Subject: Small vacuum oven for laboratory benches

Hello,

We supply small laboratories and workshops that dry samples, degas resin and cure small castings. They need a benchtop vacuum oven that works with a pump they already own. We expect to sell 600 a year. It should sit in the middle of the market: soundly made, but not a premium instrument.

The usual tray load is 175 mm wide, 175 mm high and 260 mm deep. People want to watch it while it is under vacuum. Their pumps move about 30 litres a minute, and the oven should reach 20 mbar within five minutes. Pump and gas lines are hose of 6.35 mm bore. Air or dry nitrogen is let in afterwards, and the user must be able to read the vacuum. The oven is never run above atmospheric pressure.

Working temperatures run from 60 to 180 °C. If the temperature control sticks, something independent of it must cut the heat. Supply is a 120 V NEMA 5-15 socket, often shared with the pump, so please stay under 700 W.

With the door shut, it must fit a space 375 mm wide, 500 mm deep and 550 mm high, not counting cord and hoses. Two people will carry it, so 30 kg is the limit.

The user often has a tray in one hand. The door must close and latch with the other, with no more than 40 N, and open to at least 130 degrees.

Water vapour is always present and the inside is wiped with alcohol, so we want no paint or plating in the heated space. The door seal will wear, and users should be able to change it without tools. Our technicians must be able to reach the heaters and safety cut-outs without disturbing a vacuum joint.

Regards,
Product manager, laboratory equipment

**Design reasoning**

**What the air and the heat ask for**

The vacuum sets the structure. I design for a full atmosphere, 0.101 MPa, rather than 20 mbar. I allow 140 MPa of bending in hot stainless steel, close to its 1% proof strength at 250 °C, and 20 MPa in toughened glass. Heat sets the rest: the chamber is hot, while the case, cocks and controls must stay cool.

**Chamber and window**

1. **A square chamber, 197 x 197 x 292 mm.** A round one needs a 250 mm bore to take a 175 mm square tray. At the same length it holds 14.3 litres against 11.3. Its window, sealed on a 260 mm circle, would see 1.24 x 0.101 x 130² / 10² = 21 MPa in 10 mm glass, which is over the limit.

2. **3 mm stainless 304 with hoops.** A plain 3 mm square tube bends at its corners with 0.101 x 200² / 12 = 337 N·mm per mm, or 224 MPa. A plain 4 mm wall comes to 126 MPa, but still needs legs and brackets for front panel and insulation. I use three welded hoops, which carry these as well, and two of them are also the legs. The longest bay is 85 mm, so the wall between hoops sees 6 x (0.101 x 85² / 12) / 3² = 41 MPa. Beside the heaters, where two hoops stand clear of the wall, I estimate 55 MPa. A 25 mm high rib halves the span of the back plate.

3. **A 10 mm toughened pane.** The gasket lip is about 208 mm square, so the pane sees 0.287 x 0.101 x 208² / 10² = 12.5 MPa. An 8 mm pane would reach 19.6 MPa, with almost nothing in hand. The door window is 210 x 204 mm, larger than the chamber's opening. Once latched, the handle lies across its right edge and covers a strip 23 mm long and 14 mm high. A 2 mm polycarbonate shield covers the glass.

**A door that seals itself**

4. **The pane floats.** Held rigidly, it would need hinges and latch set so that all four sides meet a lip only 2 mm high. Instead, four springs push the pane against retainer lips, with 3.8 mm of float. On closing, the gasket lifts it 2.8 mm, so it lies evenly. Vacuum then presses it on with 0.208² x 101,000 = 4.4 kN, which passes through the gasket into the chamber flange and not through hinges or latch.

5. **A quarter-turn latch.** Each spring gives about 2.1 N/mm x 6.7 mm = 14 N, so 56 N in all and 28 N at the latch. The cam enters the keeper from the front and rides up a 3.7 mm ramp. That is more than the 2.8 mm lift, so it catches before the springs on the latch side press. Slots let hinges and keeper be set 1.5 mm either way from the open recess.

6. **A silicone gasket that snaps behind the flange.** A bead holds it, so it pulls off by hand. Its lip leans outward and the air presses it on the glass.

**Heat where the load is, and nowhere else**

7. **Heaters outside the chamber.** Inside, they would need sealed wire passages and would take up tray room. Two 300 W strips draw 600 / 120 = 5 A. Each is clamped over three 3 mm aluminium 1050 spreaders, which lead heat up the wall and under the floor.

8. **Three separate heat controls.** A 50 to 220 °C thermostat feels the right rear spreader. A 240 °C limit thermostat and a 280 °C thermal fuse sit on a pad bolted to the left rear one. All three are in series with the heaters.

9. **Ceramic fibre board all round.** It is 30 mm thick at the sides, 25 mm at top, floor and back, and 10 mm in front. Ceramic spacers hold the front panel 10 mm off the mouth hoop.

10. **Thin-necked ports.** Three pipes carry pump cock, gauge and vent cock. Each neck is 16 mm across with a 1 mm wall. At a 200 K difference it leaks 16 x 47e-6 x 200 / 0.0395 = 3.8 W.

**A case that lifts off over the plumbing**

11. The housing has a 222 x 46 mm hatch in its top. With back panel, slot cover and the two collar halves removed and the cock levers upright, it lifts over gauge and cocks. A closed hatch would trap the hoses, and both would have to be pulled from their barbs. So a 24 mm slot runs from the hatch to the back edge. Once the housing is above the gauge, the hoses slip out through it, even thick-walled ones 19 mm across. For heater tabs and cut-outs, only the back panel and the insulation plug behind it come off.

**Making 600 a year**

- Case, door frame and retainers: 1.2 mm steel DC01, laser cut, folded and powder coated. The base is 1.5 mm. Folding needs corner reliefs and holes clear of the bends.
- Bezel: shallow pressing, because its corners curve both ways. Its radii are 12 and 16 mm.
- Chamber and hoops: laser cut, folded, TIG welded and leak tested. Seams lie on flats where a torch reaches. The hoops have 0.8 mm clearance on the tube and small nibs filed to fit.
- Port pipes, spindle and bush: turned from bar, and the spindle is ground.
- Handle, keeper, hinge leaves and knob: machined, with rounded inside corners.
- Gasket and corner pads: compression moulded, with small undercuts.
- Insulation: sawn, drilled and routed from board.
- Bought: pane, heaters, thermostats, thermal fuse, ball valves with 6.35 mm hose barbs, vacuum gauge, switch, lamp, cord, feet, spacers and fasteners.

**Assembly, from the chamber outward**

1. Weld the chamber with hoops, ports and studs, then leak test it.
2. Fit spreaders, heaters, braces and cut-outs, and slide in the floor insulation.
3. Screw the chamber to the base. Add front insulation, spacers, and the front panel with hinge leaves and keeper.
4. Fit the control strip, temperature bulb and wiring.
5. Close and tie the insulation, then screw in cocks and gauge.
6. Lower the housing, fit back panel, collar and slot cover, and snap on the gasket.
7. Build the door, hang it on its pins, and set hinges and keeper.
8. Test earthing, insulation, vacuum and heating.

**Check against the brief**

- Tray: met. The gasket opening is 194 mm square and the depth 292 mm. A wire loop on the roof leaves 185 mm beneath it.
- Watching the load: met, except for the small strip behind the latched handle.
- 20 mbar in five minutes: to be tested. The ideal time is 11.3 / 30 x ln(1013 / 20) = 1.5 minutes. I expect about three through hose and cock.
- Hose of 6.35 mm bore, for the pump and for air or nitrogen: met, with a 7.5 mm barb on each cock.
- Vacuum reading: open. The gauge is marked every 1 inHg, or 34 mbar, so it cannot show 20 mbar closely. The buyer must say whether that will do, or an absolute gauge takes its place.
- 60 to 180 °C: to be tested. The dial follows a spreader beside the heater, not the load. At a 50 °C setting I estimate a wall peak of 66 °C, already above 60 °C. If loads overshoot, the thermostat needs a narrower switching band. At 220 °C I estimate 250 °C at the wall and 200 °C at the floor.
- Independent cut-out: fitted, to be tested. With the control stuck, the wall may reach about 290 °C before the limit opens.
- Supply: met, 600 W against 700 W, from a NEMA 5-15 plug.
- Space, 375 x 500 x 550 mm: met. It is 337 mm wide over screw heads, 443 mm deep from handle to fuse cap, and 473 mm high over the gauge.
- Mass: met, 25.7 kg against 30 kg, from the sum of the pieces.
- Latching under 40 N: to be tested. With friction of 0.2 I expect 28 x (0.31 + 0.2) x 16 / 38 = 6 N at the handle's end, plus washer drag.
- Door opening: met, 149.5 degrees against 130, where rubber buffers meet the bezel.
- No paint or plating in the heated space: met. It is stainless steel, silicone and glass, which also withstand water vapour and alcohol. The plated cocks stand outside.
- Seal change by hand: met. Only a 0.8 mm bead holds it.
- Service without disturbing vacuum joints: met. Heater tabs and cut-outs are reached from the back. To change a heater, the housing, insulation bands and side board come off too, and the hoses stay on their barbs and leave it through the slot.
- Middle price: not costed. That is due before release.

Weak spots:

- A support hoop taken alone carries 8.9 N/mm and sees about 126 MPa in bending at its corners, plus 12 MPa of thrust, close to my limit. The wall shares the load, but its share must be worked out and pump-down must prove it, or the hoops grow from 4 to 5 mm.
- Once the lip is flat, the gasket body may sink only 0.8 mm before the pane's pads meet the retainers. I expect 0.7 mm. If a hot gasket sinks further, it needs harder silicone.
- The front panel may reach 75 °C at the top setting. The shield's temperature also needs measuring. Too hot a panel calls for longer spacers and thicker board, too hot a shield for glass.
- There is no relief valve, so gas must be let in only to bring the chamber back to atmosphere. If a nitrogen line is left open, the pane should lift off its lip at 56 / 0.208² = 1,300 Pa, or 13 mbar, and let the gas out round the door. Before release this must be proved with the door latched and nitrogen flowing freely, or a relief valve fitted. Until then the oven has no proven guard against overpressure. A valve would need a fourth port, and must pass all that the cock's 4 mm bore lets in at full line pressure.

design.py (build123d, millimetres) builds the pieces and their assembly, and ends with product, the parts list, where each made piece names the folder of its shop programs. Its other words: bodies: what moves as one, the first standing still; joins: how the copies of a body hold; joints: a tree, each at 0 in the pose drawn; after: joints that move first; holds_by: the pair that keeps a setting, or hand, or load; lifts_off: kept on by its weight, or free to be pulled out; flexible: thin and springy; stops: copies that meet at the end of a range; followers: pushed along until they touch; springs: their two ends; cables: drawn only; order: each copy with the way it comes from, and how far; show: about six seconds of the product at work; along: threaded on before the wire is fixed; in_place: wound, tied or threaded where it sits; carries: the load of its use; yearly: how many are made in a year; spec: the ratings, loads, sizes and flows of such a product; harnesses: wires and cables with their ends, holds and runs, cut to length; fills: oil, gas, sand, potting or vacuum in a vessel, not drawn. Part 1 of 2:

FILE: design.py
"""Benchtop vacuum oven: 11 litres, 120 V, 600 W, with a sprung glass door."""
from math import cos, degrees, radians, sin

from build123d import *


# Cabinet
WIDTH, DEPTH, HEIGHT, FOOT_H = 330, 400, 362, 10
CORNER_R, EDGE_R, BEZEL_D = 16, 12, 16
RECESS_W, RECESS_H, RECESS_D, STRIP_H = 263, 268, 24, 61
SHEET, BASE_T, BASE_RIM = 1.2, 1.5, 30
INNER_X = WIDTH / 2 - SHEET - 0.3  # base and back panel, with room for coat and bends
TOP, DECK, AXIS_Z = FOOT_H + HEIGHT, FOOT_H + BASE_T, FOOT_H + STRIP_H + RECESS_H / 2
FEET = [(x, y) for x in (-150, 150) for y in (40, 290)]
BASE_SCREWS = [(y, 18) for y in (60, 185, 310)]  # depth and height on each side, well ahead of the cord
BACK_SCREWS = [(DEPTH - 9, z) for z in (80, 300)]
STRIP_SCREWS = [(x, 25) for x in (-118, 118)]
PANEL_SCREWS = [(x, z) for x in (-124.5, 124.5) for z in (-89, 89)]
TIES = [(0, 105), (0, 135), (-30, 265), (-75, 250), (-75, 100)]
CORD_X, HOLDER_X, CORD_Z = -149, -131, 17

# Chamber
BORE, LENGTH = 197, 292
WALL, BEND_R, FLANGE, MOUTH_Y = 3, 9, 213, 7
OUTSIDE, BACK_Y = BORE / 2 + WALL, MOUTH_Y + LENGTH + WALL
SEAM = OUTSIDE - 50  # where roof and trough meet
SUPPORT_Y, SUPPORT_T, HOOP, LEG_W, LEG_SCREW, LEDGE = (122, 210), 4, 243, 18, 16, 147
HOOP_GAP, NIB_R, NIB_PITCH, RIB_H = 0.8, 3, 168, 25  # the hoops slide over the welded tube, and their fillets bridge the gap
LEG_X = (HOOP + 1 + LEG_W) / 2
SPACER_D, SPACER_L = 10, 10  # between the front panel and the hot chamber
MOUTH_HOOP_Y = RECESS_D + SHEET + SPACER_L
GASKET_OUT, GASKET_IN = 218, 194
GASKET_T, RIDGE_H, RIDGE_OUT, RIDGE_IN = 4, 2, (204, 209), (201, 207)  # the lip, across at root and tip
LOOP_X, LOOP_Y, LOOP_R, LOOP_LEG, LOOP_WIRE = -85, 25, 4.5, 6.5, 1.5

# Insulation
SLAB, SIDE_SLAB, SLAB_Y, SLAB_L, FRAME_DROP = 25, 30, 35.5, 337, RECESS_H / 2 + 3
PACK_W, GROOVE_W, GROOVE_DEPTH, BAND_W = HOOP + 1 + 2 * SIDE_SLAB, 6, LEG_W + 0.5, 25
GROOVES = [GROOVE_W / 2, *[y + SUPPORT_T / 2 - SLAB_Y for y in SUPPORT_Y]]
LOOM_UP, CAPILLARY_UP, PASSAGE, PIPE_PASSAGE = (-40, 330), (90, 320), 12, 22

# Door
DOOR_W, DOOR_H, DOOR_T, LIP, WINDOW, DOOR_OPEN = 256, 263, 23, 10, (210, 204), 106
DOOR_Y, DOOR_SWING = -17, 149.5  # its face when shut; its buffers meet the bezel's round edge
BUFFERS, BUFFER_SEAT = [(-113.5, y) for y in (-104, 104)], 2.2
PANE_W, PANE_H, PANE_T = 228, 253, 10
PAD, PAD_EDGE, PAD_FACE, FLOAT = 22, 1.8, 1, 3.8
SHIELD_T, SPRING_D, SPRING_WIRE = 2, 12, 0.9
SPRING_L = DOOR_T - 2 * SHEET - 2 * PAD_FACE - PANE_T
SPRING_X, SPRING_Y = PANE_W / 2 + PAD_EDGE - PAD / 2, PANE_H / 2 + PAD_EDGE - PAD / 2
SPRINGS = [(SPRING_X, SPRING_Y), (-SPRING_X, SPRING_Y), (-SPRING_X, -SPRING_Y), (SPRING_X, -SPRING_Y)]
DOOR_SCREWS = [(x, y) for y in (SPRING_Y, -SPRING_Y) for x in (-70, 70)]
HINGE_X, HINGE_Y, HINGE_Z = -135, -7, (-125, 56)
PIN_Z = (7, 5)  # the lower pin finds its knuckle first
SET_SLOT = (7, 4.5)  # hinges and keeper are set to the gasket from the recess
LEAF_H, LEAF_NECK, LEAF_T, LEAF_SCREW_Y, LEAF_SCREWS = 23, 3, 5, 14, (4.5, 18.5)
HINGE_HOLES = [z + s for z in HINGE_Z for s in LEAF_SCREWS]
POST_W, POST_T, POST_ENDS = 16, 6, (HINGE_Z[0] - 5, HINGE_Z[1] + LEAF_H + 5)
KNUCKLE_W, KNUCKLE_T, KNUCKLE_H, KNUCKLE_R = 12, 8, 40, 1.5
KNUCKLE_BORE, KNUCKLE_DEPTH, KNUCKLE_SCREWS, THRUST = 4.2, 16, (23, 34), 0.8
KNUCKLE_X = -DOOR_W / 2 - HINGE_X
HANDLE_L, HANDLE_H, HANDLE_T, HANDLE_DISH = 76, 17, 14, 1
LATCH_X, BUSH_D, BUSH_PROUD, WAVE, CAM_R = 120, 9, 0.3, 0.7, 19
BUSH_L, HANDLE_Z = DOOR_T + 2 * BUSH_PROUD, BUSH_PROUD + WAVE
SPINDLE_D, SPINDLE_IN, CROSS_PIN, STOP_R, STOP_SLOT = 5.95, 10, 6, 9, 3.2
STOP_SEAT, CROSS_SEAT, HINGE_SEAT = 3, 2.5, 4  # drilled for spring and grooved pins
SPINDLE_BORE, SPINDLE_NECK, SPINDLE_DEPTH, STOP_DEPTH = 6, 5, 12.5, 7.5
CROSS_L = HANDLE_T - 2 * HANDLE_DISH
KEEPER_T, KEEPER_SCREWS = 6, [(12, -16), (12, 26)]

# Vacuum fittings
BSP, BSP_PITCH, BSP_CORE = 13.16, 1.337, 11.8
TAPER_L, TAPER_OUT = 11, 1.5  # a fitting's thread, and what stands out when it is tight on its PTFE tape
PORT_X, PORT_Y, PORT_Z = (-78, 0, 78), 285, TOP - 4
PIPE_HEX, PIPE_HEAD, PIPE_NECK, PIPE_BORE, PIPE_THREAD = 18, 22, 16, 14, 15
PIPE_L = PORT_Z - AXIS_Z - BORE / 2
HATCH = (222, 46)  # the case lifts off over gauge and cocks
COLLAR, COLLAR_HOLE, COLLAR_SCREWS = (236, 72), 22, [(x, 30) for x in (-100, 100)]
HOSE_SLOT, SLOT_COVER, SLOT_BACK = 24, (50, 78), 75.5  # the hoses leave the lifted case by a slot; its cover lies behind the collar
SLOT_SCREWS = [(x, SLOT_BACK) for x in (-19, 19)]
COCK_HEX, COCK_BORE, COCK_TOP, COCK_LOW, COCK_TIP = 17, 4, 8, -12, 26
COCK_BALL, COCK_STEM, LEVER_AT, LEVER_L = 9, 5, 24, 28  # a finger passes between hose and lever
COCK_Z = PORT_Z + TAPER_OUT - COCK_LOW
GAUGE_D, GAUGE_Z, GAUGE_FACE, GAUGE_BACK, POINTER = 93, 426, 19, 11, 218
STEM, STEM_FLATS = GAUGE_Z - PORT_Z - TAPER_OUT, 14

# Controls and heating
PLATE_W, PLATE_H, PLATE_T, CONTROL_Z = 194, 54, 1, FOOT_H + STRIP_H / 2
SWITCH_X, LAMP_X, KNOB_X, CUTOUT = -14, 14, 68, (18, 30)
BLOCK_X, BLOCK_Z, BLOCK_SCREWS = -71, -13, (-16, 16)
KNOB_D, KNOB_H, KNOB_SKIRT, KNOB_BAR, KNOB_SET, KNOB_DOT = 37, 22, 4, 10, 148, 12
KNOB_GAP, KNOB_BORE, KNOB_DEPTH, KNOB_SCREW = 3, 6.1, 18.5, 10  # for a 6 mm flatted spindle
TICKS, TICK_R, TICK_L, TICK_W, SCALE_START, SCALE_SWEEP = 11, 22.5, 4, 0.6, 225, 270
THERMOSTAT_SCREWS = (-14, 14)
BAY = SUPPORT_Y[1] - SUPPORT_Y[0]
BAYS = [SUPPORT_Y[0] + SUPPORT_T / 2 + k * BAY for k in (-0.5, 0.5, 1.5)]  # the middles between the hoops
SPREADER_W, SPREADER_T, SPREADER_TOP = BAY - 14, 3, 90
JACKET = OUTSIDE + SPREADER_T
HEATER_L, HEATER_COLD, HEATER_W, HEATER_T, HEATER_DROP = 250, 30, 60, 4, 42  # 2 W/cm2, and a cold end for the tabs
HEATER_TABS, BRACE_W, BRACE_L = HEATER_L / 2 + HEATER_COLD - 7, 50, 88
HEATER_STUDS = [s * (HEATER_W / 2 + 3.5) for s in (-1, 1)]  # a heater slides in between its studs
SENSOR_Z, BULB_D, BULB_L, CLIP_T, CLIP_REACH = 30, 5, 65, 0.8, 14  # bulb and cut-outs lie just above the heaters
LIMIT_PAD, LIMIT_ENDS, LIMIT_X, FUSE_X = 5, (-20, 88), 60, 80  # back from the pad's stud

# Half-inch disc thermostat
DISC_CAP, DISC_CAP_H, DISC_BODY, DISC_BODY_H, DISC_TOP, DISC_TAB, DISC_TAB_T = 16.2, 4.5, 15, 13, 22, 6.3, 0.8
DISC_PITCH, DISC_HOLE, DISC_LONG, DISC_EAR = 24, 3.4, 32, 0.9
LIMIT_SCREWS = [s * DISC_PITCH / 2 for s in (-1, 1)]
LIMIT_HOLES = [*[(LIMIT_X, y) for y in LIMIT_SCREWS], (FUSE_X, 0)]

# Plug to NEMA 5-15P
NEMA_PITCH, NEMA_BLADE, NEMA_NEUTRAL, NEMA_THICK, NEMA_LONG = 12.7, 6.35, 6.35, 1.52, 17.5
NEMA_PIN, NEMA_PIN_Y, NEMA_PIN_LONG = 4.75, 11.89, 20.6
NEMA_W, NEMA_D, NEMA_OFF, NEMA_BODY, NEMA_RELIEF, NEMA_CW, NEMA_CD = 26, 27, 5.2, 26, 20, 7.8, 7.8

UP, DOWN = (Align.CENTER, Align.CENTER, Align.MIN), (Align.CENTER, Align.CENTER, Align.MAX)
CUT = Mode.SUBTRACT


def bent(corners, t=SHEET, radius=None):
    """Section of a folded sheet. The metal lies left of the corners; the inside radius is one thickness."""
    with BuildSketch() as section:
        with BuildLine():
            FilletPolyline(*corners, radius=radius or 2 * t)
            offset(amount=t, side=Side.LEFT)
        make_face()
    return section.sketch


def channel(half, web, tips, t=SHEET, radius=None):
    """Section of a U: half its outside width, and the heights of its web's outside and of its tips."""
    x = half if tips < web else -half
    return bent([(x, tips), (x, web), (-x, web), (-x, tips)], t, radius)


def quarter_slot(radius, start, width):
    """The way of a 3 mm stop pin through a quarter turn."""
    trim = degrees((width - STOP_SLOT) / 2 / radius)
    with BuildSketch() as slot:
        SlotArc(Edge.make_circle(radius, start_angle=start + trim, end_angle=start + 90 - trim), width)
    return slot.sketch


def turned(*profile):
    """A body of revolution about Z, from (radius, z) corners."""
    with BuildPart() as body:
        with BuildSketch(Plane.XZ):
            Polygon(*profile, align=None)
        revolve(axis=Axis.Z)
    return body.part


def make_ring(outside, bore, height):
    with BuildPart() as ring:
        Cylinder(outside / 2, height, align=UP)
        Hole(bore / 2)
    return ring.part


# ---- Cabinet. Pieces that face the user have x to the right, y up and z toward him.

def bezel_form(inset=0, below=0, depth=BEZEL_D):
    """The cabinet's rounded front as a solid, an inset under its skin."""
    with BuildPart() as form:
        with BuildSketch() as outline, Locations((0, -below)):
            Rectangle(WIDTH - 2 * inset, HEIGHT - inset + below, align=(Align.CENTER, Align.MIN))
            fillet(outline.vertices().group_by(Axis.Y)[-1], CORNER_R - inset)
        extrude(amount=-depth)
        split(bisect_by=Plane.XY.offset(-inset), keep=Keep.BOTTOM)
        fillet(form.edges().group_by(Axis.Z)[-1].sort_by(Axis.Y)[1:], EDGE_R - inset)
    return form.part


def make_bezel():
    with BuildPart() as bezel:
        add(bezel_form())
        add(bezel_form(SHEET), mode=CUT)
        Box(RECESS_W + 1, 2 * (STRIP_H + RECESS_H), BEZEL_D, mode=CUT)
    return bezel.part


def make_housing():
    with BuildPart() as housing:
        with BuildSketch(Plane.XZ.offset(-DEPTH)):
            add(channel(WIDTH / 2, HEIGHT, 0, radius=CORNER_R))
        extrude(amount=DEPTH - BEZEL_D)
        with BuildSketch(Plane.XY.offset(HEIGHT)), Locations((0, PORT_Y)):
            RectangleRounded(*HATCH, 6)
            Rectangle(HOSE_SLOT, DEPTH, align=(Align.CENTER, Align.MIN))  # out through the back edge
            with Locations(*SLOT_SCREWS):
                Circle(1.1)
            with PolarLocations(0, 2), Locations(*COLLAR_SCREWS):
                Circle(1.1)
        extrude(amount=-SHEET, mode=CUT)
        with Locations(Plane.YZ), Locations(*BASE_SCREWS, *BACK_SCREWS):
            Hole(2.4)
    return housing.part


def make_base():
    half = INNER_X - 2 * BASE_T - 0.5
    with BuildPart() as base:
        with BuildSketch(Plane.XZ.offset(4 - DEPTH)):
            add(channel(INNER_X, 0, BASE_RIM, BASE_T))
        extrude(amount=DEPTH - 4 - BEZEL_D)
        with BuildSketch(Plane.YZ):
            add(bent([(BEZEL_D, 0), (DEPTH, 0), (DEPTH, BASE_RIM)], BASE_T))
        extrude(amount=half, both=True)
        with BuildSketch(), Locations((0, BEZEL_D)):
            RectangleRounded(2 * half, 2 * (BEZEL_D - 3), EDGE_R - 3)  # tongue under bezel and control strip
        extrude(amount=BASE_T)
        with Locations(Plane.YZ), Locations(*BASE_SCREWS):
            Hole(1.6)
        with Locations(*FEET):
            Hole(1.6)
        with Locations(*STRIP_SCREWS):
            Hole(2.4)
        with BuildSketch():
            with Locations(*[(x, y + LEG_SCREW) for x in (-LEG_X, LEG_X) for y in SUPPORT_Y]):
                SlotOverall(7.5, 4.8, rotation=90)  # for the welded chamber's feet
            with Locations(*TIES), GridLocations(8, 1, 2, 1):
                Rectangle(3, 6)
            with Locations((0, 200), (0, 365)), GridLocations(8, 1, 11, 1):
                SlotOverall(30, 2, rotation=90)  # vents, under no terminal
        extrude(amount=BASE_T, mode=CUT)
        for x, d, flats in ((CORD_X, 14, 12.6), (HOLDER_X, 12.7, 12)):  # strain relief bush, fuse holder
            with BuildSketch(Plane.XZ.offset(-DEPTH)), Locations((x, CORD_Z)):
                Circle(d / 2)
                Rectangle(d, flats, mode=Mode.INTERSECT)
            extrude(amount=BASE_T, mode=CUT)
    return base.part


def make_back_panel():
    with BuildPart() as panel:
        with BuildSketch(Plane.XY.offset(BASE_RIM + 0.5)):
            add(channel(INNER_X, 0, -16))
        extrude(amount=HEIGHT - CORNER_R - BASE_RIM - 0.5)
        with BuildSketch(Plane.XZ), Locations((0, HEIGHT - CORNER_R)):
            RectangleRounded(2 * (INNER_X - 2 * SHEET), 2 * (CORNER_R - 1.5), CORNER_R - 3)
        extrude(amount=SHEET)
        with Locations(Plane.YZ), Locations(*[(y - DEPTH, z) for y, z in BACK_SCREWS]):
            Hole(1.6)
    return panel.part


def make_front_panel():
    x, y, rim = RECESS_W / 2 + SHEET, RECESS_H / 2 + SHEET, RECESS_D - SHEET - 0.5
    low = -y - 3 * SHEET  # a lip turned back stiffens the lower edge
    with BuildPart() as panel:
        with BuildSketch(Plane.XZ.offset(2 * SHEET - y)):
            add(channel(x, -SHEET, rim))
        extrude(amount=2 * y)
        with BuildSketch(Plane.YZ):
            add(bent([(low, RECESS_D + 0.3 - SLAB_Y), (low, -SHEET), (y, -SHEET), (y, rim)], radius=(SHEET, 2 * SHEET)))
        extrude(amount=x - 2 * SHEET - 0.5, both=True)
        Box(FLANGE + 1, FLANGE + 1, 3 * SHEET, mode=CUT)
        with Locations(*PANEL_SCREWS):
            Hole(2.4)
        for wall, screws in ((-x, [(LEAF_SCREW_Y, z) for z in HINGE_HOLES]), (x - SHEET, KEEPER_SCREWS)):
            with BuildSketch(Plane.YZ.offset(wall)), Locations(*[(z, RECESS_D - depth) for depth, z in screws]):
                SlotOverall(*SET_SLOT, rotation=90)
            extrude(amount=SHEET, mode=CUT)
        with Locations((x, 5, rim)):
            Box(3 * SHEET, 28, 22, mode=CUT)  # the latch cam passes
    return panel.part


def control_holes(barbs=0):
    with BuildSketch() as holes:
        with Locations((SWITCH_X, 0), (LAMP_X, 0)):
            Rectangle(CUTOUT[0], CUTOUT[1] + 2 * barbs)
        with Locations((KNOB_X, 0)):
            Circle(5)
        with Locations(*[(KNOB_X, y) for y in THERMOSTAT_SCREWS]):
            Circle(2.25)
        with Locations(*[(BLOCK_X + x, BLOCK_Z) for x in BLOCK_SCREWS]):
            Circle(1.7)
    return holes.sketch


def make_control_strip():
    top, low = STRIP_H / 2, BASE_T - STRIP_H / 2
    with BuildPart() as strip:
        with BuildSketch(Plane.YZ):
            add(bent([(top, 0.6 - RECESS_D), (top, 0), (low, 0), (low, -32)]))
        extrude(amount=RECESS_W / 2 - 0.3, both=True)
        with BuildSketch():
            add(control_holes())
        extrude(amount=-SHEET, mode=CUT)
        with Locations(Plane.XZ.offset(-low)), Locations(*[(x, -y) for x, y in STRIP_SCREWS]):
            Hole(1.6, 2 * SHEET)
    return strip.part


def make_control_plate():
    with BuildPart() as plate:
        with BuildSketch():
            RectangleRounded(PLATE_W, PLATE_H, 4)
            add(control_holes(barbs=0.8), mode=CUT)
        extrude(amount=PLATE_T)
        with BuildSketch(Plane.XY.offset(PLATE_T)), Locations((KNOB_X, 0)):
            with PolarLocations(TICK_R, TICKS, SCALE_START, -SCALE_SWEEP, endpoint=True):
                Rectangle(TICK_L, TICK_W)
        extrude(amount=-0.3, mode=CUT)
    return plate.part



def make_slab(width, length, height, holes=(), d=0):
    with BuildPart() as slab:
        Box(width, length, height, align=(Align.CENTER, Align.MIN, Align.MIN))
        for x, y in holes:
            with Locations((x, y - SLAB_Y)):
                Hole(d / 2)
    return slab.part


def make_side_insulation():  # its grooves sit on the three hoops
    with BuildPart() as slab:
        add(make_slab(LEDGE + HOOP / 2, SLAB_L, SIDE_SLAB))
        with Locations(*[(0, y, SIDE_SLAB) for y in GROOVES]):
            Box(HEIGHT, GROOVE_W, GROOVE_DEPTH, align=DOWN, mode=CUT)
    return slab.part


def make_top_insulation():
    return make_slab(PACK_W, SLAB_L, SLAB, [(x, PORT_Y) for x in PORT_X], PIPE_PASSAGE)


def make_floor_insulation():
    return make_slab(HOOP + 0.5, SLAB_L, SLAB, (LOOM_UP, CAPILLARY_UP), PASSAGE)


def make_back_insulation():  # a plug that pulls out before the cut-outs
    return make_slab(HOOP + 1, LEDGE + HOOP / 2 - SLAB, SLAB)


def make_front_insulation():
    with BuildPart() as frame:
        add(make_slab(PACK_W, FRAME_DROP + HOOP / 2 + SLAB, SPACER_L))
        with BuildSketch(), Locations((0, FRAME_DROP)):
            RectangleRounded(FLANGE + 2, FLANGE + 2, 3.5)
            with Locations(*PANEL_SCREWS):
                Circle(SPACER_D / 2 + 0.1)
        extrude(amount=SPACER_L, mode=CUT)
    return frame.part


def make_insulation_band():
    with BuildPart() as band:
        with BuildSketch(), Locations((0, (HOOP / 2 + SLAB - LEDGE) / 2)):
            for more, mode in ((0.8, Mode.ADD), (0, CUT)):
                Rectangle(PACK_W + more, HOOP / 2 + SLAB + LEDGE + more, mode=mode)
        extrude(amount=BAND_W)
    return band.part


# ---- Chamber

def make_chamber_trough():
    with BuildPart() as trough:
        with BuildSketch():
            add(channel(OUTSIDE, -OUTSIDE, SEAM, WALL, BEND_R))
        extrude(amount=WALL - LENGTH)
    return trough.part


def make_chamber_roof():
    with BuildPart() as roof:
        with BuildSketch():
            add(channel(OUTSIDE, OUTSIDE, SEAM, WALL, BEND_R))
        extrude(amount=WALL - LENGTH)
        with Locations(Plane.XZ), Locations(*[(x, MOUTH_Y + WALL - PORT_Y) for x in PORT_X]):
            Hole(PIPE_NECK / 2 + 0.15)
    return roof.part


def make_chamber_back():
    with BuildPart() as plate:
        with BuildSketch():
            RectangleRounded(2 * OUTSIDE, 2 * OUTSIDE, BEND_R)
        extrude(amount=WALL)
    return plate.part


def make_back_rib():  # halves the back wall's span
    end = BORE / 2
    with BuildPart() as rib:
        with BuildSketch():
            Polygon((0, -end), (8, -end), (RIB_H, 40 - end), (RIB_H, end - 40), (8, end), (0, end), align=None)
        extrude(amount=SUPPORT_T)
    return rib.part


def make_chamber_flange():
    with BuildPart() as flange:
        with BuildSketch():
            RectangleRounded(FLANGE, FLANGE, 1)
            RectangleRounded(BORE, BORE, BEND_R - WALL, mode=CUT)
        extrude(amount=-WALL)
    return flange.part


def hoop_outline():
    with BuildSketch() as hoop:
        RectangleRounded(HOOP, HOOP, 6)
        RectangleRounded(2 * (OUTSIDE + HOOP_GAP), 2 * (OUTSIDE + HOOP_GAP), BEND_R, mode=CUT)
        with Locations((-OUTSIDE, SEAM), (OUTSIDE, SEAM)):
            SlotOverall(14, 5, rotation=90, mode=CUT)  # clear of the seams
        with PolarLocations(OUTSIDE + NIB_R + 0.2, 4), GridLocations(1, NIB_PITCH, 1, 2):
            Circle(NIB_R)  # nibs centre it on the tube, and are filed to fit
    return hoop.sketch


def make_mouth_hoop():  # stiffens the chamber's open end, and carries the front panel on four ears
    with BuildPart() as hoop:
        with BuildSketch():
            add(hoop_outline())
            with Locations(*PANEL_SCREWS):
                Circle(7)
        extrude(amount=-WALL)
        with Locations(*PANEL_SCREWS):
            Hole(2)
    return hoop.part


def make_support():  # a hoop that stiffens the chamber, on two legs
    drop = AXIS_Z - DECK
    with BuildPart() as support:
        with BuildSketch():
            add(hoop_outline())
            edge, leg = HOOP / 2, LEG_X + LEG_W / 2
            Polygon((edge - 10, 15), (edge - 10, -edge), (leg, -edge), (leg, -OUTSIDE), (edge + 10, -5), (edge, 15), align=None)
            with Locations((LEG_X - 4, -LEDGE - 4)):
                RectangleRounded(48, 8, 2)  # ledge for the insulation
            mirror(about=Plane.YZ)
            with Locations((0, -HEATER_DROP)):
                RectangleRounded(2 * (JACKET + HEATER_T + 2), HEATER_W + 4, 2, mode=CUT)  # the heaters pass
        extrude(amount=-SUPPORT_T)
        with BuildSketch(Plane.YZ.offset(-LEG_X), Plane.YZ.offset(LEG_X)):
            add(bent([(-OUTSIDE, 0), (-drop, 0), (-drop, -LEG_SCREW - 8)], SUPPORT_T))
        extrude(amount=LEG_W / 2, both=True)
        with Locations(Plane.XZ.offset(drop)), Locations((-LEG_X, -LEG_SCREW), (LEG_X, -LEG_SCREW)):
            Hole(2)
    return support.part


def make_port_pipe():  # a spanner holds its head; its thin neck keeps the heat from cocks and gauge
    with BuildPart() as pipe:
        with BuildSketch():
            RegularPolygon(PIPE_HEX / 2, 6, major_radius=False)
        extrude(amount=-PIPE_HEAD)
        Cylinder(PIPE_NECK / 2, PIPE_L, align=DOWN)
        Hole(BSP_CORE / 2)
        Hole(BSP / 2, PIPE_THREAD)
        with Locations((0, 0, -PIPE_HEAD)):
            Cylinder(PIPE_BORE / 2, PIPE_L, align=DOWN, mode=CUT)
            Cone(PIPE_BORE / 2, 0, 0.18 * PIPE_BORE, align=UP, mode=CUT)  # the drill's point
    return pipe.part


def make_loop():
    with BuildPart() as loop:
        with BuildLine():
            Line((-LOOP_R, 0), (-LOOP_R, -LOOP_LEG))
            CenterArc((0, -LOOP_LEG), LOOP_R, 180, 180)
            Line((LOOP_R, -LOOP_LEG), (LOOP_R, 0))
        with BuildSketch(Plane.XZ), Locations((-LOOP_R, 0)):
            Circle(LOOP_WIRE / 2)
        sweep()
    return loop.part


def make_gasket():
    with BuildPart() as gasket:
        with BuildSketch():
            RectangleRounded(GASKET_OUT, GASKET_OUT, 2)
            RectangleRounded(GASKET_IN, GASKET_IN, 2, mode=CUT)
        extrude(amount=GASKET_T)
        fillet(gasket.edges().group_by(Axis.Z)[-1], 1)
        for sizes, mode in ((RIDGE_OUT, Mode.ADD), (RIDGE_IN, CUT)):  # a lip leaning outward: the air presses it on the pane
            for across, z in zip(sizes, (GASKET_T, GASKET_T + RIDGE_H)):
                with BuildSketch(Plane.XY.offset(z)):
                    RectangleRounded(across, across, (across - GASKET_IN) / 2)
            loft(mode=mode)
        with BuildSketch():  # skirt, back to the front panel
            RectangleRounded(GASKET_OUT, GASKET_OUT, 2)
            RectangleRounded(FLANGE, FLANGE, 1, mode=CUT)
        extrude(amount=MOUTH_Y - RECESS_D)
        with BuildSketch(Plane.XY.offset(-WALL)):  # bead behind the flange
            RectangleRounded(FLANGE, FLANGE, 1)
            RectangleRounded(FLANGE - 1.6, FLANGE - 1.6, 1, mode=CUT)
        extrude(amount=-2)
    return gasket.part


# ---- Door. Its origin is the middle of its outer face.

def make_door_frame():
    x, y = DOOR_W / 2, DOOR_H / 2
    with BuildPart() as frame:
        with BuildSketch(Plane.XZ):
            add(bent([(x - LIP, -DOOR_T), (x, -DOOR_T), (x, 0), (-x, 0), (-x, -DOOR_T), (LIP - x, -DOOR_T)]))
        extrude(amount=y, both=True)
        with GridLocations(1, DOOR_H, 1, 2):
            Box(DOOR_W, 4 * SHEET, 6 * SHEET, mode=CUT)  # room for the top and bottom bends
        with BuildSketch(Plane.XY.offset(-DOOR_T)):  # mitres of the lips
            Polygon((x - 2 * SHEET, y - 2 * SHEET), (x - 2 * SHEET, y), (x - LIP, y), (x - LIP, y - LIP), align=None)
            mirror(about=Plane.YZ)
            mirror(about=Plane.XZ)
        extrude(amount=SHEET, mode=CUT)
        with BuildSketch(Plane.YZ):
            add(channel(y, 0, -DOOR_T))
        extrude(amount=x - 2 * SHEET - 0.3, both=True)
        with BuildSketch():
            RectangleRounded(*WINDOW, 10)
            with Locations((LATCH_X, 0)):
                add(quarter_slot(STOP_R, 180, 4))  # stops the handle
        extrude(amount=-SHEET, mode=CUT)
        with Locations(*DOOR_SCREWS):
            Hole(1.7)
        with Locations(*BUFFERS):
            Hole(1.1)
        with Locations((LATCH_X, 0)):
            Hole(BUSH_D / 2 + 0.05)
        with Locations(Plane.YZ.offset(-x)):
            with Locations(*[(z + LEAF_H + THRUST + s, DOOR_Y - HINGE_Y) for z in HINGE_Z for s in KNUCKLE_SCREWS]):
                Hole(2.25, 2 * SHEET)
    return frame.part


def make_retainer():
    top, edge, foot = DOOR_H / 2 - SHEET - 0.3, DOOR_H / 2 - LIP, -SHEET - SHIELD_T
    side, mitre = PANE_W / 2 + PAD_EDGE + 0.5 + SHEET, DOOR_W / 2 - LIP - 0.5
    with BuildPart() as retainer:
        with BuildSketch(Plane.YZ):
            add(bent([(edge, -DOOR_T), (top, -DOOR_T), (top, foot - 4)]))
        extrude(amount=mitre + 6, both=True)
        with BuildSketch(Plane.XY.offset(-DOOR_T)):
            Polygon((mitre, edge), (mitre + 6, edge), (mitre + 6, edge + 6), align=None)
            mirror(about=Plane.YZ)
        extrude(amount=SHEET, mode=CUT)
        with BuildSketch(Plane.YZ):  # foot
            add(bent([(top, foot - 5), (top, foot), (SPRING_Y - 10, foot)]))
        extrude(amount=side - 2 * SHEET, both=True)
        with BuildSketch(Plane.XZ.offset(-SPRING_Y)):  # ears that guide the pads
            add(channel(side, foot, foot - 14))
        extrude(amount=10, both=True)
        with Locations(*SPRINGS[:2]):
            Hole(SPRING_D / 2 + 0.3, SPRING_L)
        with Locations(*DOOR_SCREWS[:2]):
            Hole(2.1)
    return retainer.part


def make_shield():
    with BuildPart() as shield:
        with BuildSketch():
            RectangleRounded(PANE_W + 2, PANE_H + 2, 4)
            with Locations((LATCH_X, 0)):
                Circle(STOP_R + 3, mode=CUT)
            with Locations(*[(x - 2, y) for x, y in BUFFERS]):
                Circle(4.5, mode=CUT)
        extrude(amount=-SHIELD_T)
        with Locations(*SPRINGS):
            Hole(SPRING_D / 2 + 0.3)
        with Locations(*DOOR_SCREWS):
            Hole(2.25)
    return shield.part


def make_pane():
    with BuildPart() as pane:
        Box(PANE_W, PANE_H, PANE_T, align=DOWN)
        chamfer(pane.edges(), 0.5)
    return pane.part


def make_corner_pad():  # cushions a corner of the pane
    with BuildPart() as pad:
        Box(PAD, PAD, PANE_T + 2 * PAD_FACE, align=DOWN)
        fillet(pad.edges().group_by(Axis.Z)[0].filter_by(lambda e: e.center().X + e.center().Y > 0), 1.2)
        with Locations((-PAD_EDGE, -PAD_EDGE, -PAD_FACE)):
            Box(PAD, PAD, PANE_T, align=DOWN, mode=CUT)
            with Locations((-5, -5)):
                Box(PAD, PAD, 2 * PANE_T, align=DOWN, mode=CUT)
        Cylinder(4.75, SPRING_L - FLOAT, align=UP)  # centres the spring and ends the pane's float
        Cylinder(2.5, SPRING_L, align=UP, mode=CUT)
    return pad.part


def make_hinge_leaf():
    wall, door, end = -RECESS_W / 2 - HINGE_X, DOOR_Y + DOOR_T - HINGE_Y, LEAF_SCREW_Y - HINGE_Y + 6
    with BuildPart() as leaf:
        with BuildSketch() as outline:
            Polygon((0, -4), (wall, -4), (wall + LEAF_NECK, -1), (wall + LEAF_NECK, door), (wall + LEAF_T, door + 4),
                    (wall + LEAF_T, end), (wall, end), (wall, 4), (0, 4), align=None)
            for corner in ((wall, 4, 0), (wall + LEAF_NECK, door, 0)):
                fillet(outline.vertices().sort_by_distance(corner)[0], 3.2)
            Circle(4)
        extrude(amount=LEAF_H)
        Hole(HINGE_SEAT / 2)
        with Locations(Plane.YZ), Locations(*[(LEAF_SCREW_Y - HINGE_Y, z) for z in LEAF_SCREWS]):
            Hole(2.15)
    return leaf.part


def make_hinge_post():  # nut bar that ties the leaves together behind the thin recess wall
    with BuildPart() as post:
        with Locations((0, 0, POST_ENDS[0])):
            Box(POST_T, POST_W, POST_ENDS[1] - POST_ENDS[0], align=UP)
        with Locations(Plane.YZ), Locations(*[(0, z) for z in HINGE_HOLES]):
            Hole(2)
    return post.part


def make_hinge_knuckle():
    with BuildPart() as knuckle:
        with BuildSketch(), Locations((KNUCKLE_X - KNUCKLE_W / 2, 0)):
            RectangleRounded(KNUCKLE_W, KNUCKLE_T, KNUCKLE_R)
        extrude(amount=KNUCKLE_H)
        Hole(KNUCKLE_BORE / 2, KNUCKLE_DEPTH)
        with Locations(Plane.YZ), Locations(*[(0, z) for z in KNUCKLE_SCREWS]):
            Hole(2)
    return knuckle.part


def make_handle():
    with BuildSketch() as bow:
        with BuildLine():
            arc = ThreePointArc((HANDLE_L / 2, 2), (0, HANDLE_H), (-HANDLE_L / 2, 2))
            Polyline(arc @ 1, (-HANDLE_L / 2, 0), (HANDLE_L / 2, 0), arc @ 0)
        make_face()
    with BuildPart() as handle:
        with BuildSketch(Plane.YZ):
            add(bow.sketch)
        extrude(amount=HANDLE_T / 2, both=True)
        with BuildSketch(Plane.YZ.offset(HANDLE_T / 2), Plane.YZ.offset(-HANDLE_T / 2)) as dish:  # finger hollows
            add(bow.sketch)
            offset(amount=-2)
            fillet(dish.vertices(), 2.2)
        extrude(amount=HANDLE_DISH, both=True, mode=CUT)
        Hole(SPINDLE_BORE / 2, SPINDLE_DEPTH)
        with Locations((0, -STOP_R)):
            Hole(STOP_SEAT / 2, STOP_DEPTH)
        with Locations(Plane.YZ), Locations((0, CROSS_PIN)):
            Hole(CROSS_SEAT / 2)
    return handle.part


def make_latch_spindle():
    with BuildPart() as spindle:
        with Locations((0, 0, SPINDLE_IN)):
            Cylinder(SPINDLE_D / 2, SPINDLE_IN + WAVE + BUSH_L, align=DOWN)
        Cylinder(SPINDLE_NECK / 2, WAVE + BUSH_L + WALL, align=DOWN)
        with Locations(Plane.YZ), Locations((0, CROSS_PIN)):
            Hole(CROSS_SEAT / 2)
    return spindle.part


def make_latch_bush():
    return make_ring(BUSH_D, SPINDLE_BORE, BUSH_L)


def make_latch_cam():
    with BuildPart() as cam:
        with BuildSketch(), Locations((0, (CAM_R - 5) / 2)):
            SlotOverall(CAM_R + 5, 10, rotation=90)
        extrude(amount=-WALL)
        Hole(SPINDLE_NECK / 2 + 0.1)
    return cam.part


def keeper_blank():
    with BuildSketch() as blank, Locations((11.2, 5)):
        RectangleRounded(18, 56, 2)
    return blank.sketch


def keeper_window():
    """Open to the front, so that the cam finds the ramp before the door's springs press, and rides up it onto the seat."""
    seat = DOOR_Y + DOOR_T + BUSH_PROUD
    with BuildSketch() as window:
        Polygon((seat, -9), (13, -9), (13, 19), (-4, 19), (-4, 12), (seat - 3.7, 12), (seat, 0), align=None)
        fillet(window.vertices(), 2.5)
    return window.sketch


def make_keeper():  # x runs back from the cabinet's face
    with BuildPart() as keeper:
        with BuildSketch():
            add(keeper_blank())
            add(keeper_window(), mode=CUT)
        extrude(amount=KEEPER_T)
        with Locations(*KEEPER_SCREWS):
            Hole(2)
    return keeper.part


# ---- Collar, knob and heating

def make_collar():  # two halves close the hatch round gauge and cocks
    with BuildPart() as collar:
        with BuildSketch():
            RectangleRounded(*COLLAR, 8)
            split(bisect_by=Plane.ZX.offset(0.2))
            with Locations(*[(x, 0) for x in PORT_X]):
                Circle(COLLAR_HOLE / 2, mode=CUT)
        extrude(amount=SHEET)
        with Locations(*COLLAR_SCREWS):
            Hole(1.9)
    return collar.part


def make_slot_cover():  # closes the hoses' slot, and ties its two sides together
    with BuildPart() as cover:
        with BuildSketch(), Locations((0, SLOT_BACK)):
            RectangleRounded(*SLOT_COVER, 4)
        extrude(amount=SHEET)
        with Locations(*SLOT_SCREWS):
            Hole(1.9)
    return cover.part


KNOB = [(6, KNOB_H), (15, KNOB_H - 3), (KNOB_D / 2, KNOB_H - 7), (KNOB_D / 2, 0)]


def make_knob():
    with BuildPart() as knob:
        add(turned((0, KNOB_H), *KNOB, (0, 0)))
        with Locations((0, 0, KNOB_SKIRT)), GridLocations(1, KNOB_D + KNOB_BAR, 1, 2):
            Box(KNOB_D, KNOB_D, KNOB_H, align=UP, mode=CUT)
        with Locations((KNOB_DOT, 0, KNOB_H)):
            Hole(1.25, 3.5)  # index dot
        Hole(KNOB_BORE / 2, KNOB_DEPTH)
        with Locations(Plane.YZ), Locations((0, KNOB_SCREW)):
            Cylinder(2, KNOB_D, align=DOWN, mode=CUT)
    return knob.part


def make_spreader():  # leads a heater's heat over the side wall and under the floor
    with BuildPart() as spreader:
        with BuildSketch(Plane.YZ):
            add(bent([(-OUTSIDE, 4 - OUTSIDE), (-OUTSIDE, 0), (SPREADER_TOP, 0)], SPREADER_T))
        extrude(amount=SPREADER_W / 2, both=True)
        with Locations((0, SENSOR_Z), *[(0, y - HEATER_DROP) for y in HEATER_STUDS]):
            Hole(4.75)  # with play, so that its foot is pushed up against the floor before the nuts are tightened
    return spreader.part


def make_brace():  # clamps heater and spreader to the wall
    with BuildPart() as brace:
        with BuildSketch(Plane.XZ):
            add(channel(BRACE_W / 2, 0, 10, BASE_T))
        extrude(amount=BRACE_L / 2, both=True)
        with Locations(*[(0, y) for y in HEATER_STUDS]):
            Hole(3.5)
    return brace.part


def make_limit_pad():  # brings a spreader's heat to both cut-outs, behind the chamber
    with BuildPart() as pad:
        with BuildSketch(), Locations((sum(LIMIT_ENDS) / 2, 0)):
            RectangleRounded(LIMIT_ENDS[1] - LIMIT_ENDS[0], 38, 3)
        extrude(amount=LIMIT_PAD)
        Hole(3.3)
        with Locations(*LIMIT_HOLES):
            Hole(1.5)
    return pad.part


def make_sensor_clip():
    jaws = BULB_D - 0.2
    near, far = jaws / 2 - CLIP_REACH, -jaws / 2 - CLIP_REACH
    with BuildPart() as clip:
        with BuildSketch(Plane.XZ):
            add(bent([(far, 0.5), (far, BULB_D), (near, BULB_D), (near, 0), (9, 0)], CLIP_T, (CLIP_T, CLIP_T, 2 * CLIP_T)))
        extrude(amount=BULB_L / 2 - 5, both=True)
        Hole(3.3)
    return clip.part


# ---- Bought parts

def make_screw(d, length, head, height, key=0, dome=0.7):
    with BuildPart() as screw:
        Cylinder(head / 2, height, align=UP)
        fillet(screw.edges().sort_by(Axis.Z)[-1], dome * height)
        Cylinder(d / 2, length, align=DOWN)
        with BuildSketch(Plane.XY.offset(height)):
            if key:
                RegularPolygon(key / 2, 6, major_radius=False)
            else:
                Rectangle(d, d / 5)
                Rectangle(d / 5, d)
        extrude(amount=-0.6 * height, mode=CUT)
    return screw.part


def make_nut(d, flats, height, flange=0):
    with BuildPart() as nut:
        with BuildSketch():
            RegularPolygon(flats / 2, 6, major_radius=False)
        extrude(amount=height)
        if flange:
            Cylinder(flange / 2, 1, align=UP)
        Hole(d / 2)
    return nut.part


def make_bolt(d, length, flats, height):
    with BuildPart() as bolt:
        with BuildSketch():
            RegularPolygon(flats / 2, 6, major_radius=False)
        extrude(amount=height)
        Cylinder(d / 2, length, align=DOWN)
    return bolt.part


def make_pin(d, length):
    with BuildPart() as pin:
        Cylinder(d / 2, length, align=UP)
        chamfer(pin.edges().filter_by(GeomType.CIRCLE), d / 10)
    return pin.part


def make_spring_pin(d, length):  # as it sits in its hole
    with BuildPart() as pin:
        add(make_pin(d, length))
        Hole(0.3 * d)
        with PolarLocations(d / 2, 1):
            Box(d, 0.12 * d, length, align=UP, mode=CUT)
    return pin.part


def make_set_screw():
    with BuildPart() as screw:
        Cylinder(2, 16, align=DOWN)
        with BuildSketch():
            RegularPolygon(1, 6, major_radius=False)
        extrude(amount=-2.3, mode=CUT)
    return screw.part


def make_stud(d, length):
    return turned((0, 0), (d / 2 + 0.75, 0), (d / 2 + 0.75, 1), (d / 2, 1), (d / 2, length), (0, length))


def make_clinch_nut():
    return turned((1.5, -0.9), (2.1, -0.9), (2.1, 0), (3.15, 0), (3.15, 1.5), (1.5, 1.5))


def make_foot():
    return turned((2.15, 0), (10, 0), (8.5, -FOOT_H), (4.5, -FOOT_H), (4.5, -2.8), (2.15, -2.8))


def make_door_buffer():
    return turned((1.65, 0), (7.5, 0), (6.25, 8), (3.4, 8), (3.4, BUFFER_SEAT), (1.65, BUFFER_SEAT))


BARB = [(3, COCK_TIP), (3.75, COCK_TIP - 5), (3.2, COCK_TIP - 5), (3.2, COCK_TIP - 7), (3.75, COCK_TIP - 12),
        (3.2, COCK_TIP - 12), (3.2, COCK_TOP)]  # for hose of 1/4 inch bore


def make_cock_body():
    with BuildPart() as body:
        with BuildSketch(Plane.XY.offset(COCK_LOW)):
            RegularPolygon(COCK_HEX / 2, 6, major_radius=False, rotation=30)
        extrude(amount=COCK_TOP - COCK_LOW)
        with Locations((0, 0, COCK_LOW)):
            Cylinder(BSP / 2, TAPER_L, align=DOWN)
        add(turned((0, COCK_TIP), *BARB, (0, COCK_TOP)))
        with Locations(Plane.YZ):
            Cylinder(COCK_STEM / 2 + 2, LEVER_AT - 0.3, align=UP)
            Cylinder(COCK_STEM / 2 + 0.02, LEVER_AT, align=UP, mode=CUT)
        Hole(COCK_BORE / 2)
        Sphere(COCK_BALL / 2 + 0.02, rotation=(0, 0, 90), mode=CUT)
    return body.part


def make_cock_lever():  # with its stem and ball
    with BuildPart() as lever:
        Sphere(COCK_BALL / 2, rotation=(0, 0, 90))
        with Locations(Plane.YZ):
            Cylinder(COCK_STEM / 2, LEVER_AT, align=UP)
        Hole(COCK_BORE / 2)
        with BuildSketch(Plane.YZ.offset(LEVER_AT)), Locations((0, (LEVER_L - 5) / 2)):
            SlotOverall(LEVER_L + 5, 10, rotation=90)
        extrude(amount=4)
    return lever.part


def make_gauge_stem():
    with BuildPart() as stem:
        with Locations(Plane.XZ.offset(STEM)):
            Box(STEM_FLATS, STEM_FLATS, STEM, align=DOWN)
            Cylinder(BSP / 2, TAPER_L, align=UP)
            Cylinder(1.5, TAPER_L, align=UP, mode=CUT)
        Hole(GAUGE_D / 2 - 1)
    return stem.part


def make_gauge_case():
    r, face = GAUGE_D / 2, GAUGE_FACE
    with BuildPart() as case:
        add(turned((0, -GAUGE_BACK), (r - 1, -GAUGE_BACK), (r - 1, face - 8), (r, face - 8), (r, face), (r - 5, face),
                   (r - 5, face - 6), (0, face - 6)))
        fillet(case.edges().group_by(Axis.Z)[-1], 1.5)
    return case.part


def make_gauge_window():
    with BuildPart() as window:
        Cylinder(GAUGE_D / 2 - 5, 2, align=DOWN)
    return window.part


def make_gauge_dial():
    with BuildPart() as dial:
        with BuildSketch():
            Circle(GAUGE_D / 2 - 5)
            for count, length, width in ((31, 3, 0.5), (7, 6, 1)):
                with PolarLocations(GAUGE_D / 2 - 7 - length / 2, count, POINTER, 2 * (90 - POINTER), endpoint=True):
                    Rectangle(length, width, mode=CUT)
        extrude(amount=0.5)
    return dial.part


def make_gauge_pointer():
    with BuildPart() as pointer:
        with BuildSketch():
            Polygon((-14, -1.6), (35, -0.4), (35, 0.4), (-14, 1.6), align=None)
            with Locations((0, 0), (-15, 0)):
                Circle(3)
        extrude(amount=0.5)
    return pointer.part


def make_snap_housing():  # of the switch and of the lamp
    with BuildPart() as housing:
        with BuildSketch():
            RectangleRounded(CUTOUT[0] + 4, CUTOUT[1] + 4, 1.5)
        extrude(amount=2.2)
        chamfer(housing.edges().group_by(Axis.Z)[-1], 0.6)
        Box(CUTOUT[0] - 0.3, CUTOUT[1] - 0.3, 17, align=DOWN)
        with BuildSketch(Plane.YZ):
            end, panel = CUTOUT[1] / 2 - 0.2, -PLATE_T - SHEET
            Polygon((end, panel), (end, -11), (end + 0.75, panel - 0.1), align=None)
            mirror(about=Plane.YZ)
        extrude(amount=4, both=True)
        Box(13, 23, 10, mode=CUT)
        with Locations((0, 0, -17)), GridLocations(1, 12, 1, 2):
            Box(6.3, 0.8, 8, align=DOWN)
    return housing.part


def make_rocker():
    with BuildPart() as rocker:
        with BuildSketch(Plane.YZ):
            Circle(11.3)
            Polygon((-12, -3), (12, 0), (12, 5.5), (0, 2), (-12, 2), align=None, mode=Mode.INTERSECT)
        extrude(amount=6.4, both=True)
    return rocker.part


def make_lens():
    with BuildPart() as lens:
        Box(13, 23, 10)
        chamfer(lens.edges().group_by(Axis.Z)[-1], 1.2)
    return lens.part


def make_thermostat():
    with BuildPart() as body:
        Box(24, 46, 1.5, align=DOWN)
        with BuildSketch(Plane.XY.offset(-1.5)):
            RectangleRounded(36, 44, 3)
        extrude(amount=-25.5)
        Cylinder(9, 30, align=DOWN)
        with Locations((-15, 0, -27)), GridLocations(1, 12, 1, 2):
            Box(6.3, 0.8, 8, align=DOWN)
        with Locations(*[(0, y) for y in THERMOSTAT_SCREWS]):
            Hole(2, 6.5)
        Hole(3.1, 4.1)
    return body.part


def make_thermostat_spindle():
    with BuildPart() as spindle:
        with Locations((0, 0, 23)):
            Cylinder(3, 27, align=DOWN)
        with Locations((-4.6, 0, 23)):
            Box(6, 6, 24, mode=CUT)  # 4.6 across the flat
    return spindle.part


def make_capillary():  # what is left over of its metre is coiled
    start, (x, y) = (KNOB_X, SHEET + 30, CONTROL_Z), CAPILLARY_UP
    end = Vector(JACKET + BULB_D / 2, BAYS[-1] + BULB_L / 2, AXIS_Z + SENSOR_Z - CLIP_REACH)
    with BuildPart() as tube:
        with BuildLine():
            coil = Helix(2, 6, 20, center=(KNOB_X - 20, 200, CONTROL_Z))
            Line(start, coil @ 0)
            high = (coil @ 1).Z
            FilletPolyline(coil @ 1, (KNOB_X, y - 30, high), (x, y, high), (x, y, end.Z - 30), (end.X, y, end.Z), end, radius=10)
        with BuildSketch(Plane(start, z_dir=(0, 1, 0))):
            Circle(0.75)
        sweep()
    return tube.part


def make_heater():
    with BuildPart() as heater:
        with Locations((HEATER_COLD / 2, 0)):
            Box(HEATER_L + HEATER_COLD, HEATER_W, HEATER_T, align=UP)
        with Locations((HEATER_TABS, 0)):
            Box(14, 30, 11, align=DOWN)
            with GridLocations(1, 12, 1, 2):
                Box(6.3, 0.8, 19, align=DOWN)
    return heater.part


def make_disc_body():
    with BuildPart() as body:
        with Locations((0, 0, 0.6)):
            Cylinder(DISC_BODY / 2 - 0.4, DISC_BODY_H - 0.6, align=UP)
        with Locations((0, 0, DISC_CAP_H)):
            Cylinder(DISC_BODY / 2, DISC_BODY_H - DISC_CAP_H, align=UP)
        fillet(body.edges().group_by(Axis.Z)[-1], 0.4)
        with Locations((0, 0, DISC_BODY_H)):
            Box(1.6, DISC_BODY - 2, 3)  # the rib between the tabs
    return body.part


def make_disc_cap():
    with BuildPart() as cap:
        Cylinder(DISC_CAP / 2, 1.5, align=UP)
        fillet(cap.edges().group_by(Axis.Z)[0], 0.5)
        Cylinder(DISC_BODY / 2 + 0.2, DISC_CAP_H, align=UP)  # the collar, crimped on the body
        with Locations((0, 0, 0.6)):
            Cylinder(DISC_BODY / 2 - 0.4, DISC_CAP_H, align=UP, mode=Mode.SUBTRACT)
    return cap.part


def make_disc_bracket():
    a, b, c = DISC_CAP / 2 + 0.3, DISC_CAP / 2 + 0.8, DISC_LONG / 2
    with BuildPart() as bracket:
        with BuildSketch(Plane.XZ):  # seen from the side: the ring lies on the brim, the ears step down to the surface
            with BuildLine():
                Polyline((-c, 0.1), (-b, 0.1), (-a, 1.5), (a, 1.5), (b, 0.1), (c, 0.1), (c, 0.9), (b + 0.3, 0.9), (a + 0.3, 2.3), (-a - 0.3, 2.3), (-b - 0.3, 0.9), (-c, 0.9), close=True)
            make_face()
        extrude(amount=15, both=True)
        with BuildSketch():
            with BuildSketch(mode=Mode.PRIVATE) as rounds:
                Circle(DISC_CAP / 2 + 1.6)
                with Locations((-DISC_PITCH / 2, 0), (DISC_PITCH / 2, 0)):
                    Circle((DISC_LONG - DISC_PITCH) / 2)
            make_hull(rounds.sketch.edges())
            Circle(DISC_BODY / 2 + 0.35, mode=Mode.SUBTRACT)
            with Locations((-DISC_PITCH / 2, 0), (DISC_PITCH / 2, 0)):
                Circle(DISC_HOLE / 2, mode=Mode.SUBTRACT)
        extrude(amount=5, mode=Mode.INTERSECT)
    return bracket.part


def make_disc_tabs():
    with BuildPart() as tabs:
        for s in (-1, 1):
            with Locations((s * 3.9, 0, DISC_BODY_H + DISC_TAB_T / 2)):
                Box(5, DISC_TAB, DISC_TAB_T)
            with Locations((s * 3.4, 0, DISC_BODY_H)):
                Cylinder(1.5, 1.5, align=UP)  # rivet
            with Locations((s * (6.4 - DISC_TAB_T / 2), 0, DISC_BODY_H)):
                Box(DISC_TAB_T, DISC_TAB, DISC_TOP - DISC_BODY_H, align=UP)
            with Locations(Location((s * 6, 0, DISC_TOP - 4), (0, 90, 0))):
                Cylinder(0.9, 3, mode=Mode.SUBTRACT)  # the receptacle snaps in this hole
        chamfer(tabs.edges().group_by(Axis.Z)[-1].filter_by(Axis.X), 1)
    return tabs.part


def make_thermal_fuse():
    with BuildPart() as fuse:
        Box(36, 14, 6, align=UP)
        with Locations((0, 0, 6)), GridLocations(28, 1, 2, 1):
            Box(0.8, 6.3, 8, align=UP)
        Hole(1.7)
    return fuse.part


def make_terminal_block():
    with BuildPart() as block:
        Box(40, 24, 12, align=DOWN)
        with Locations((0, 0, -12)), GridLocations(12, 12, 3, 2):  # live above, neutral below
            Box(6.3, 0.8, 8, align=DOWN)
        with Locations(*[(x, 0) for x in BLOCK_SCREWS]):
            Hole(1.5, 6)
    return block.part


def make_cord_bush():
    with BuildPart() as bush:
        add(turned((0, 0), (6.9, 0), (6.9, -BASE_T - 0.1), (7.5, -BASE_T - 0.1), (6.1, -10.8), (0, -10.8)))
        Box(20, 12.4, 30, mode=Mode.INTERSECT)
        Cylinder(8.5, 7.2, align=UP)
        Hole(3.9)
    return bush.part


def make_fuse_holder():
    with BuildPart() as holder:
        add(turned((0, 0), (6.25, 0), (6.25, -BASE_T - 0.1), (6.85, -BASE_T - 0.1), (5.8, -9), (5.8, -28), (0, -28)))
        Box(20, 11.8, 60, mode=Mode.INTERSECT)
        Cylinder(7.5, 3, align=UP)
        Cylinder(5.5, 8, align=UP)
        with Locations((0, 0, 8)):
            Box(11, 1.2, 3, mode=CUT)  # the cap's slot
        with Locations((0, 0, -28)), GridLocations(1, 8, 1, 2):
            Box(6.3, 0.8, 8, align=DOWN)
    return holder.part


def make_nema_body():
    with BuildPart() as body:
        with BuildSketch():
            with Locations((0, -NEMA_OFF)):
                RectangleRounded(NEMA_W, NEMA_D, min(NEMA_W, NEMA_D) * 0.3)
        extrude(amount=5)
        with BuildSketch(Plane.XY.offset(5)):
            with Locations((0, -NEMA_OFF)):
                RectangleRounded(NEMA_W, NEMA_D, min(NEMA_W, NEMA_D) * 0.3)
        with BuildSketch(Plane.XY.offset(NEMA_BODY)):
            with Locations((0, -NEMA_OFF)):
                RectangleRounded(NEMA_CW + 7, NEMA_CD + 5, (NEMA_CD + 5) * 0.4)
        loft()  # the grip narrows towards the cord
        for k in range(5):
            with BuildSketch(Plane.XY.offset(NEMA_BODY + (k + 0.4) * NEMA_RELIEF / 5)):
                with Locations((0, -NEMA_OFF)):
                    RectangleRounded(NEMA_CW + 5 - 0.6 * k, NEMA_CD + 4 - 0.5 * k, (NEMA_CD + 4 - 0.5 * k) * 0.45)
            extrude(amount=NEMA_RELIEF / 5 * 0.6)  # ribs of the bend relief
        for wide, high in ((2, NEMA_BODY + NEMA_RELIEF), (0, NEMA_BODY + NEMA_RELIEF + 40)):
            with BuildSketch(Plane.XY.offset(NEMA_BODY - 1)):
                with Locations((0, -NEMA_OFF)):
                    RectangleRounded(NEMA_CW + wide, NEMA_CD + wide, (NEMA_CD + wide) * 0.49)
            extrude(amount=high - NEMA_BODY + 1)
    return body.part


def make_nema_contacts():
    with BuildPart() as contacts:
        for x, wide in ((-NEMA_PITCH / 2, NEMA_NEUTRAL), (NEMA_PITCH / 2, NEMA_BLADE)):
            with BuildSketch(Plane.YZ.offset(x)):
                with Locations((0, -NEMA_LONG / 2)):
                    Rectangle(wide, NEMA_LONG)
                with Locations((0, -11.7)):
                    Circle(1.6, mode=Mode.SUBTRACT)
            extrude(amount=NEMA_THICK / 2, both=True)
        tips = contacts.faces().group_by(Axis.Z)[0].edges()
        chamfer(tips, 0.5)
        if NEMA_PIN:
            with Locations((0, -NEMA_PIN_Y, -NEMA_PIN_LONG / 2)):
                Cylinder(NEMA_PIN / 2, NEMA_PIN_LONG)
            fillet(contacts.faces().sort_by(Axis.Z)[0].edges(), NEMA_PIN * 0.4)  # round nose
    return contacts.part


# ---- Places

def front(x, y, z):
    return Location((x, y, z), (90, 0, 0))


def rear(x, y, z):
    return Location((x, y, z), (-90, 0, 0))


def side(x, y, z):
    """Facing outward, on the left or the right, with y up."""
    return Plane((x, y, z), (0, x, 0), (x, 0, 0)).location


def under(x, y, z):
    return Location((x, y, z), (180, 0, 0))


def spot(place, x=0, y=0, z=0):
    return list((place * Pos(x, y, z)).position)


SIDES = (-1, 1)
DOOR = Pos(HINGE_X, HINGE_Y) * Rot(Z=-DOOR_OPEN) * front(-HINGE_X, DOOR_Y - HINGE_Y, AXIS_Z)
DOOR_IN = [sin(radians(DOOR_OPEN)), cos(radians(DOOR_OPEN)), 0]
DOOR_OUT, DOOR_ACROSS = [-v for v in DOOR_IN], [DOOR_IN[1], -DOOR_IN[0], 0]
LEAVES = [Pos(HINGE_X, HINGE_Y, AXIS_Z + z) for z in HINGE_Z]
KNUCKLES = [leaf * Pos(Z=LEAF_H + THRUST) * Rot(Z=-DOOR_OPEN) for leaf in LEAVES]
HANDLE = DOOR * Pos(LATCH_X, 0, HANDLE_Z)

KEEPER = side(RECESS_W / 2 + SHEET, 0, AXIS_Z)
COCKS = [Pos(PORT_X[0], PORT_Y, COCK_Z) * Rot(Z=180), Pos(PORT_X[2], PORT_Y, COCK_Z)]  # pump, vent
COLLARS = [Pos(0, PORT_Y, TOP) * Rot(Z=turn) for turn in (0, 180)]
GAUGE = front(PORT_X[1], PORT_Y, GAUGE_Z)
PLATE = front(0, -PLATE_T, CONTROL_Z)
SWITCH, LAMP = PLATE * Pos(SWITCH_X, 0), PLATE * Pos(LAMP_X, 0)
DIAL = PLATE * Pos(KNOB_X, 0, KNOB_GAP) * Rot(Z=KNOB_SET)
THERMOSTAT, BLOCK = front(KNOB_X, SHEET, CONTROL_Z), front(BLOCK_X, SHEET, CONTROL_Z + BLOCK_Z)
HEATERS = [side(s * JACKET, BAYS[1], AXIS_Z - HEATER_DROP) * Rot(Z=180 * (s < 0)) for s in SIDES]
BRACES = [side(s * OUTSIDE, y, AXIS_Z - HEATER_DROP) for s in SIDES for y in BAYS]
CUT_OUTS, CLIP = [side(s * JACKET, BAYS[-1], AXIS_Z + SENSOR_Z) * Rot(Z=turn) for s, turn in zip(SIDES, (180, 90))]
LIMIT, FUSE = [CUT_OUTS * under(x, 0, 0) * Rot(Z=90) for x in (LIMIT_X, FUSE_X)]
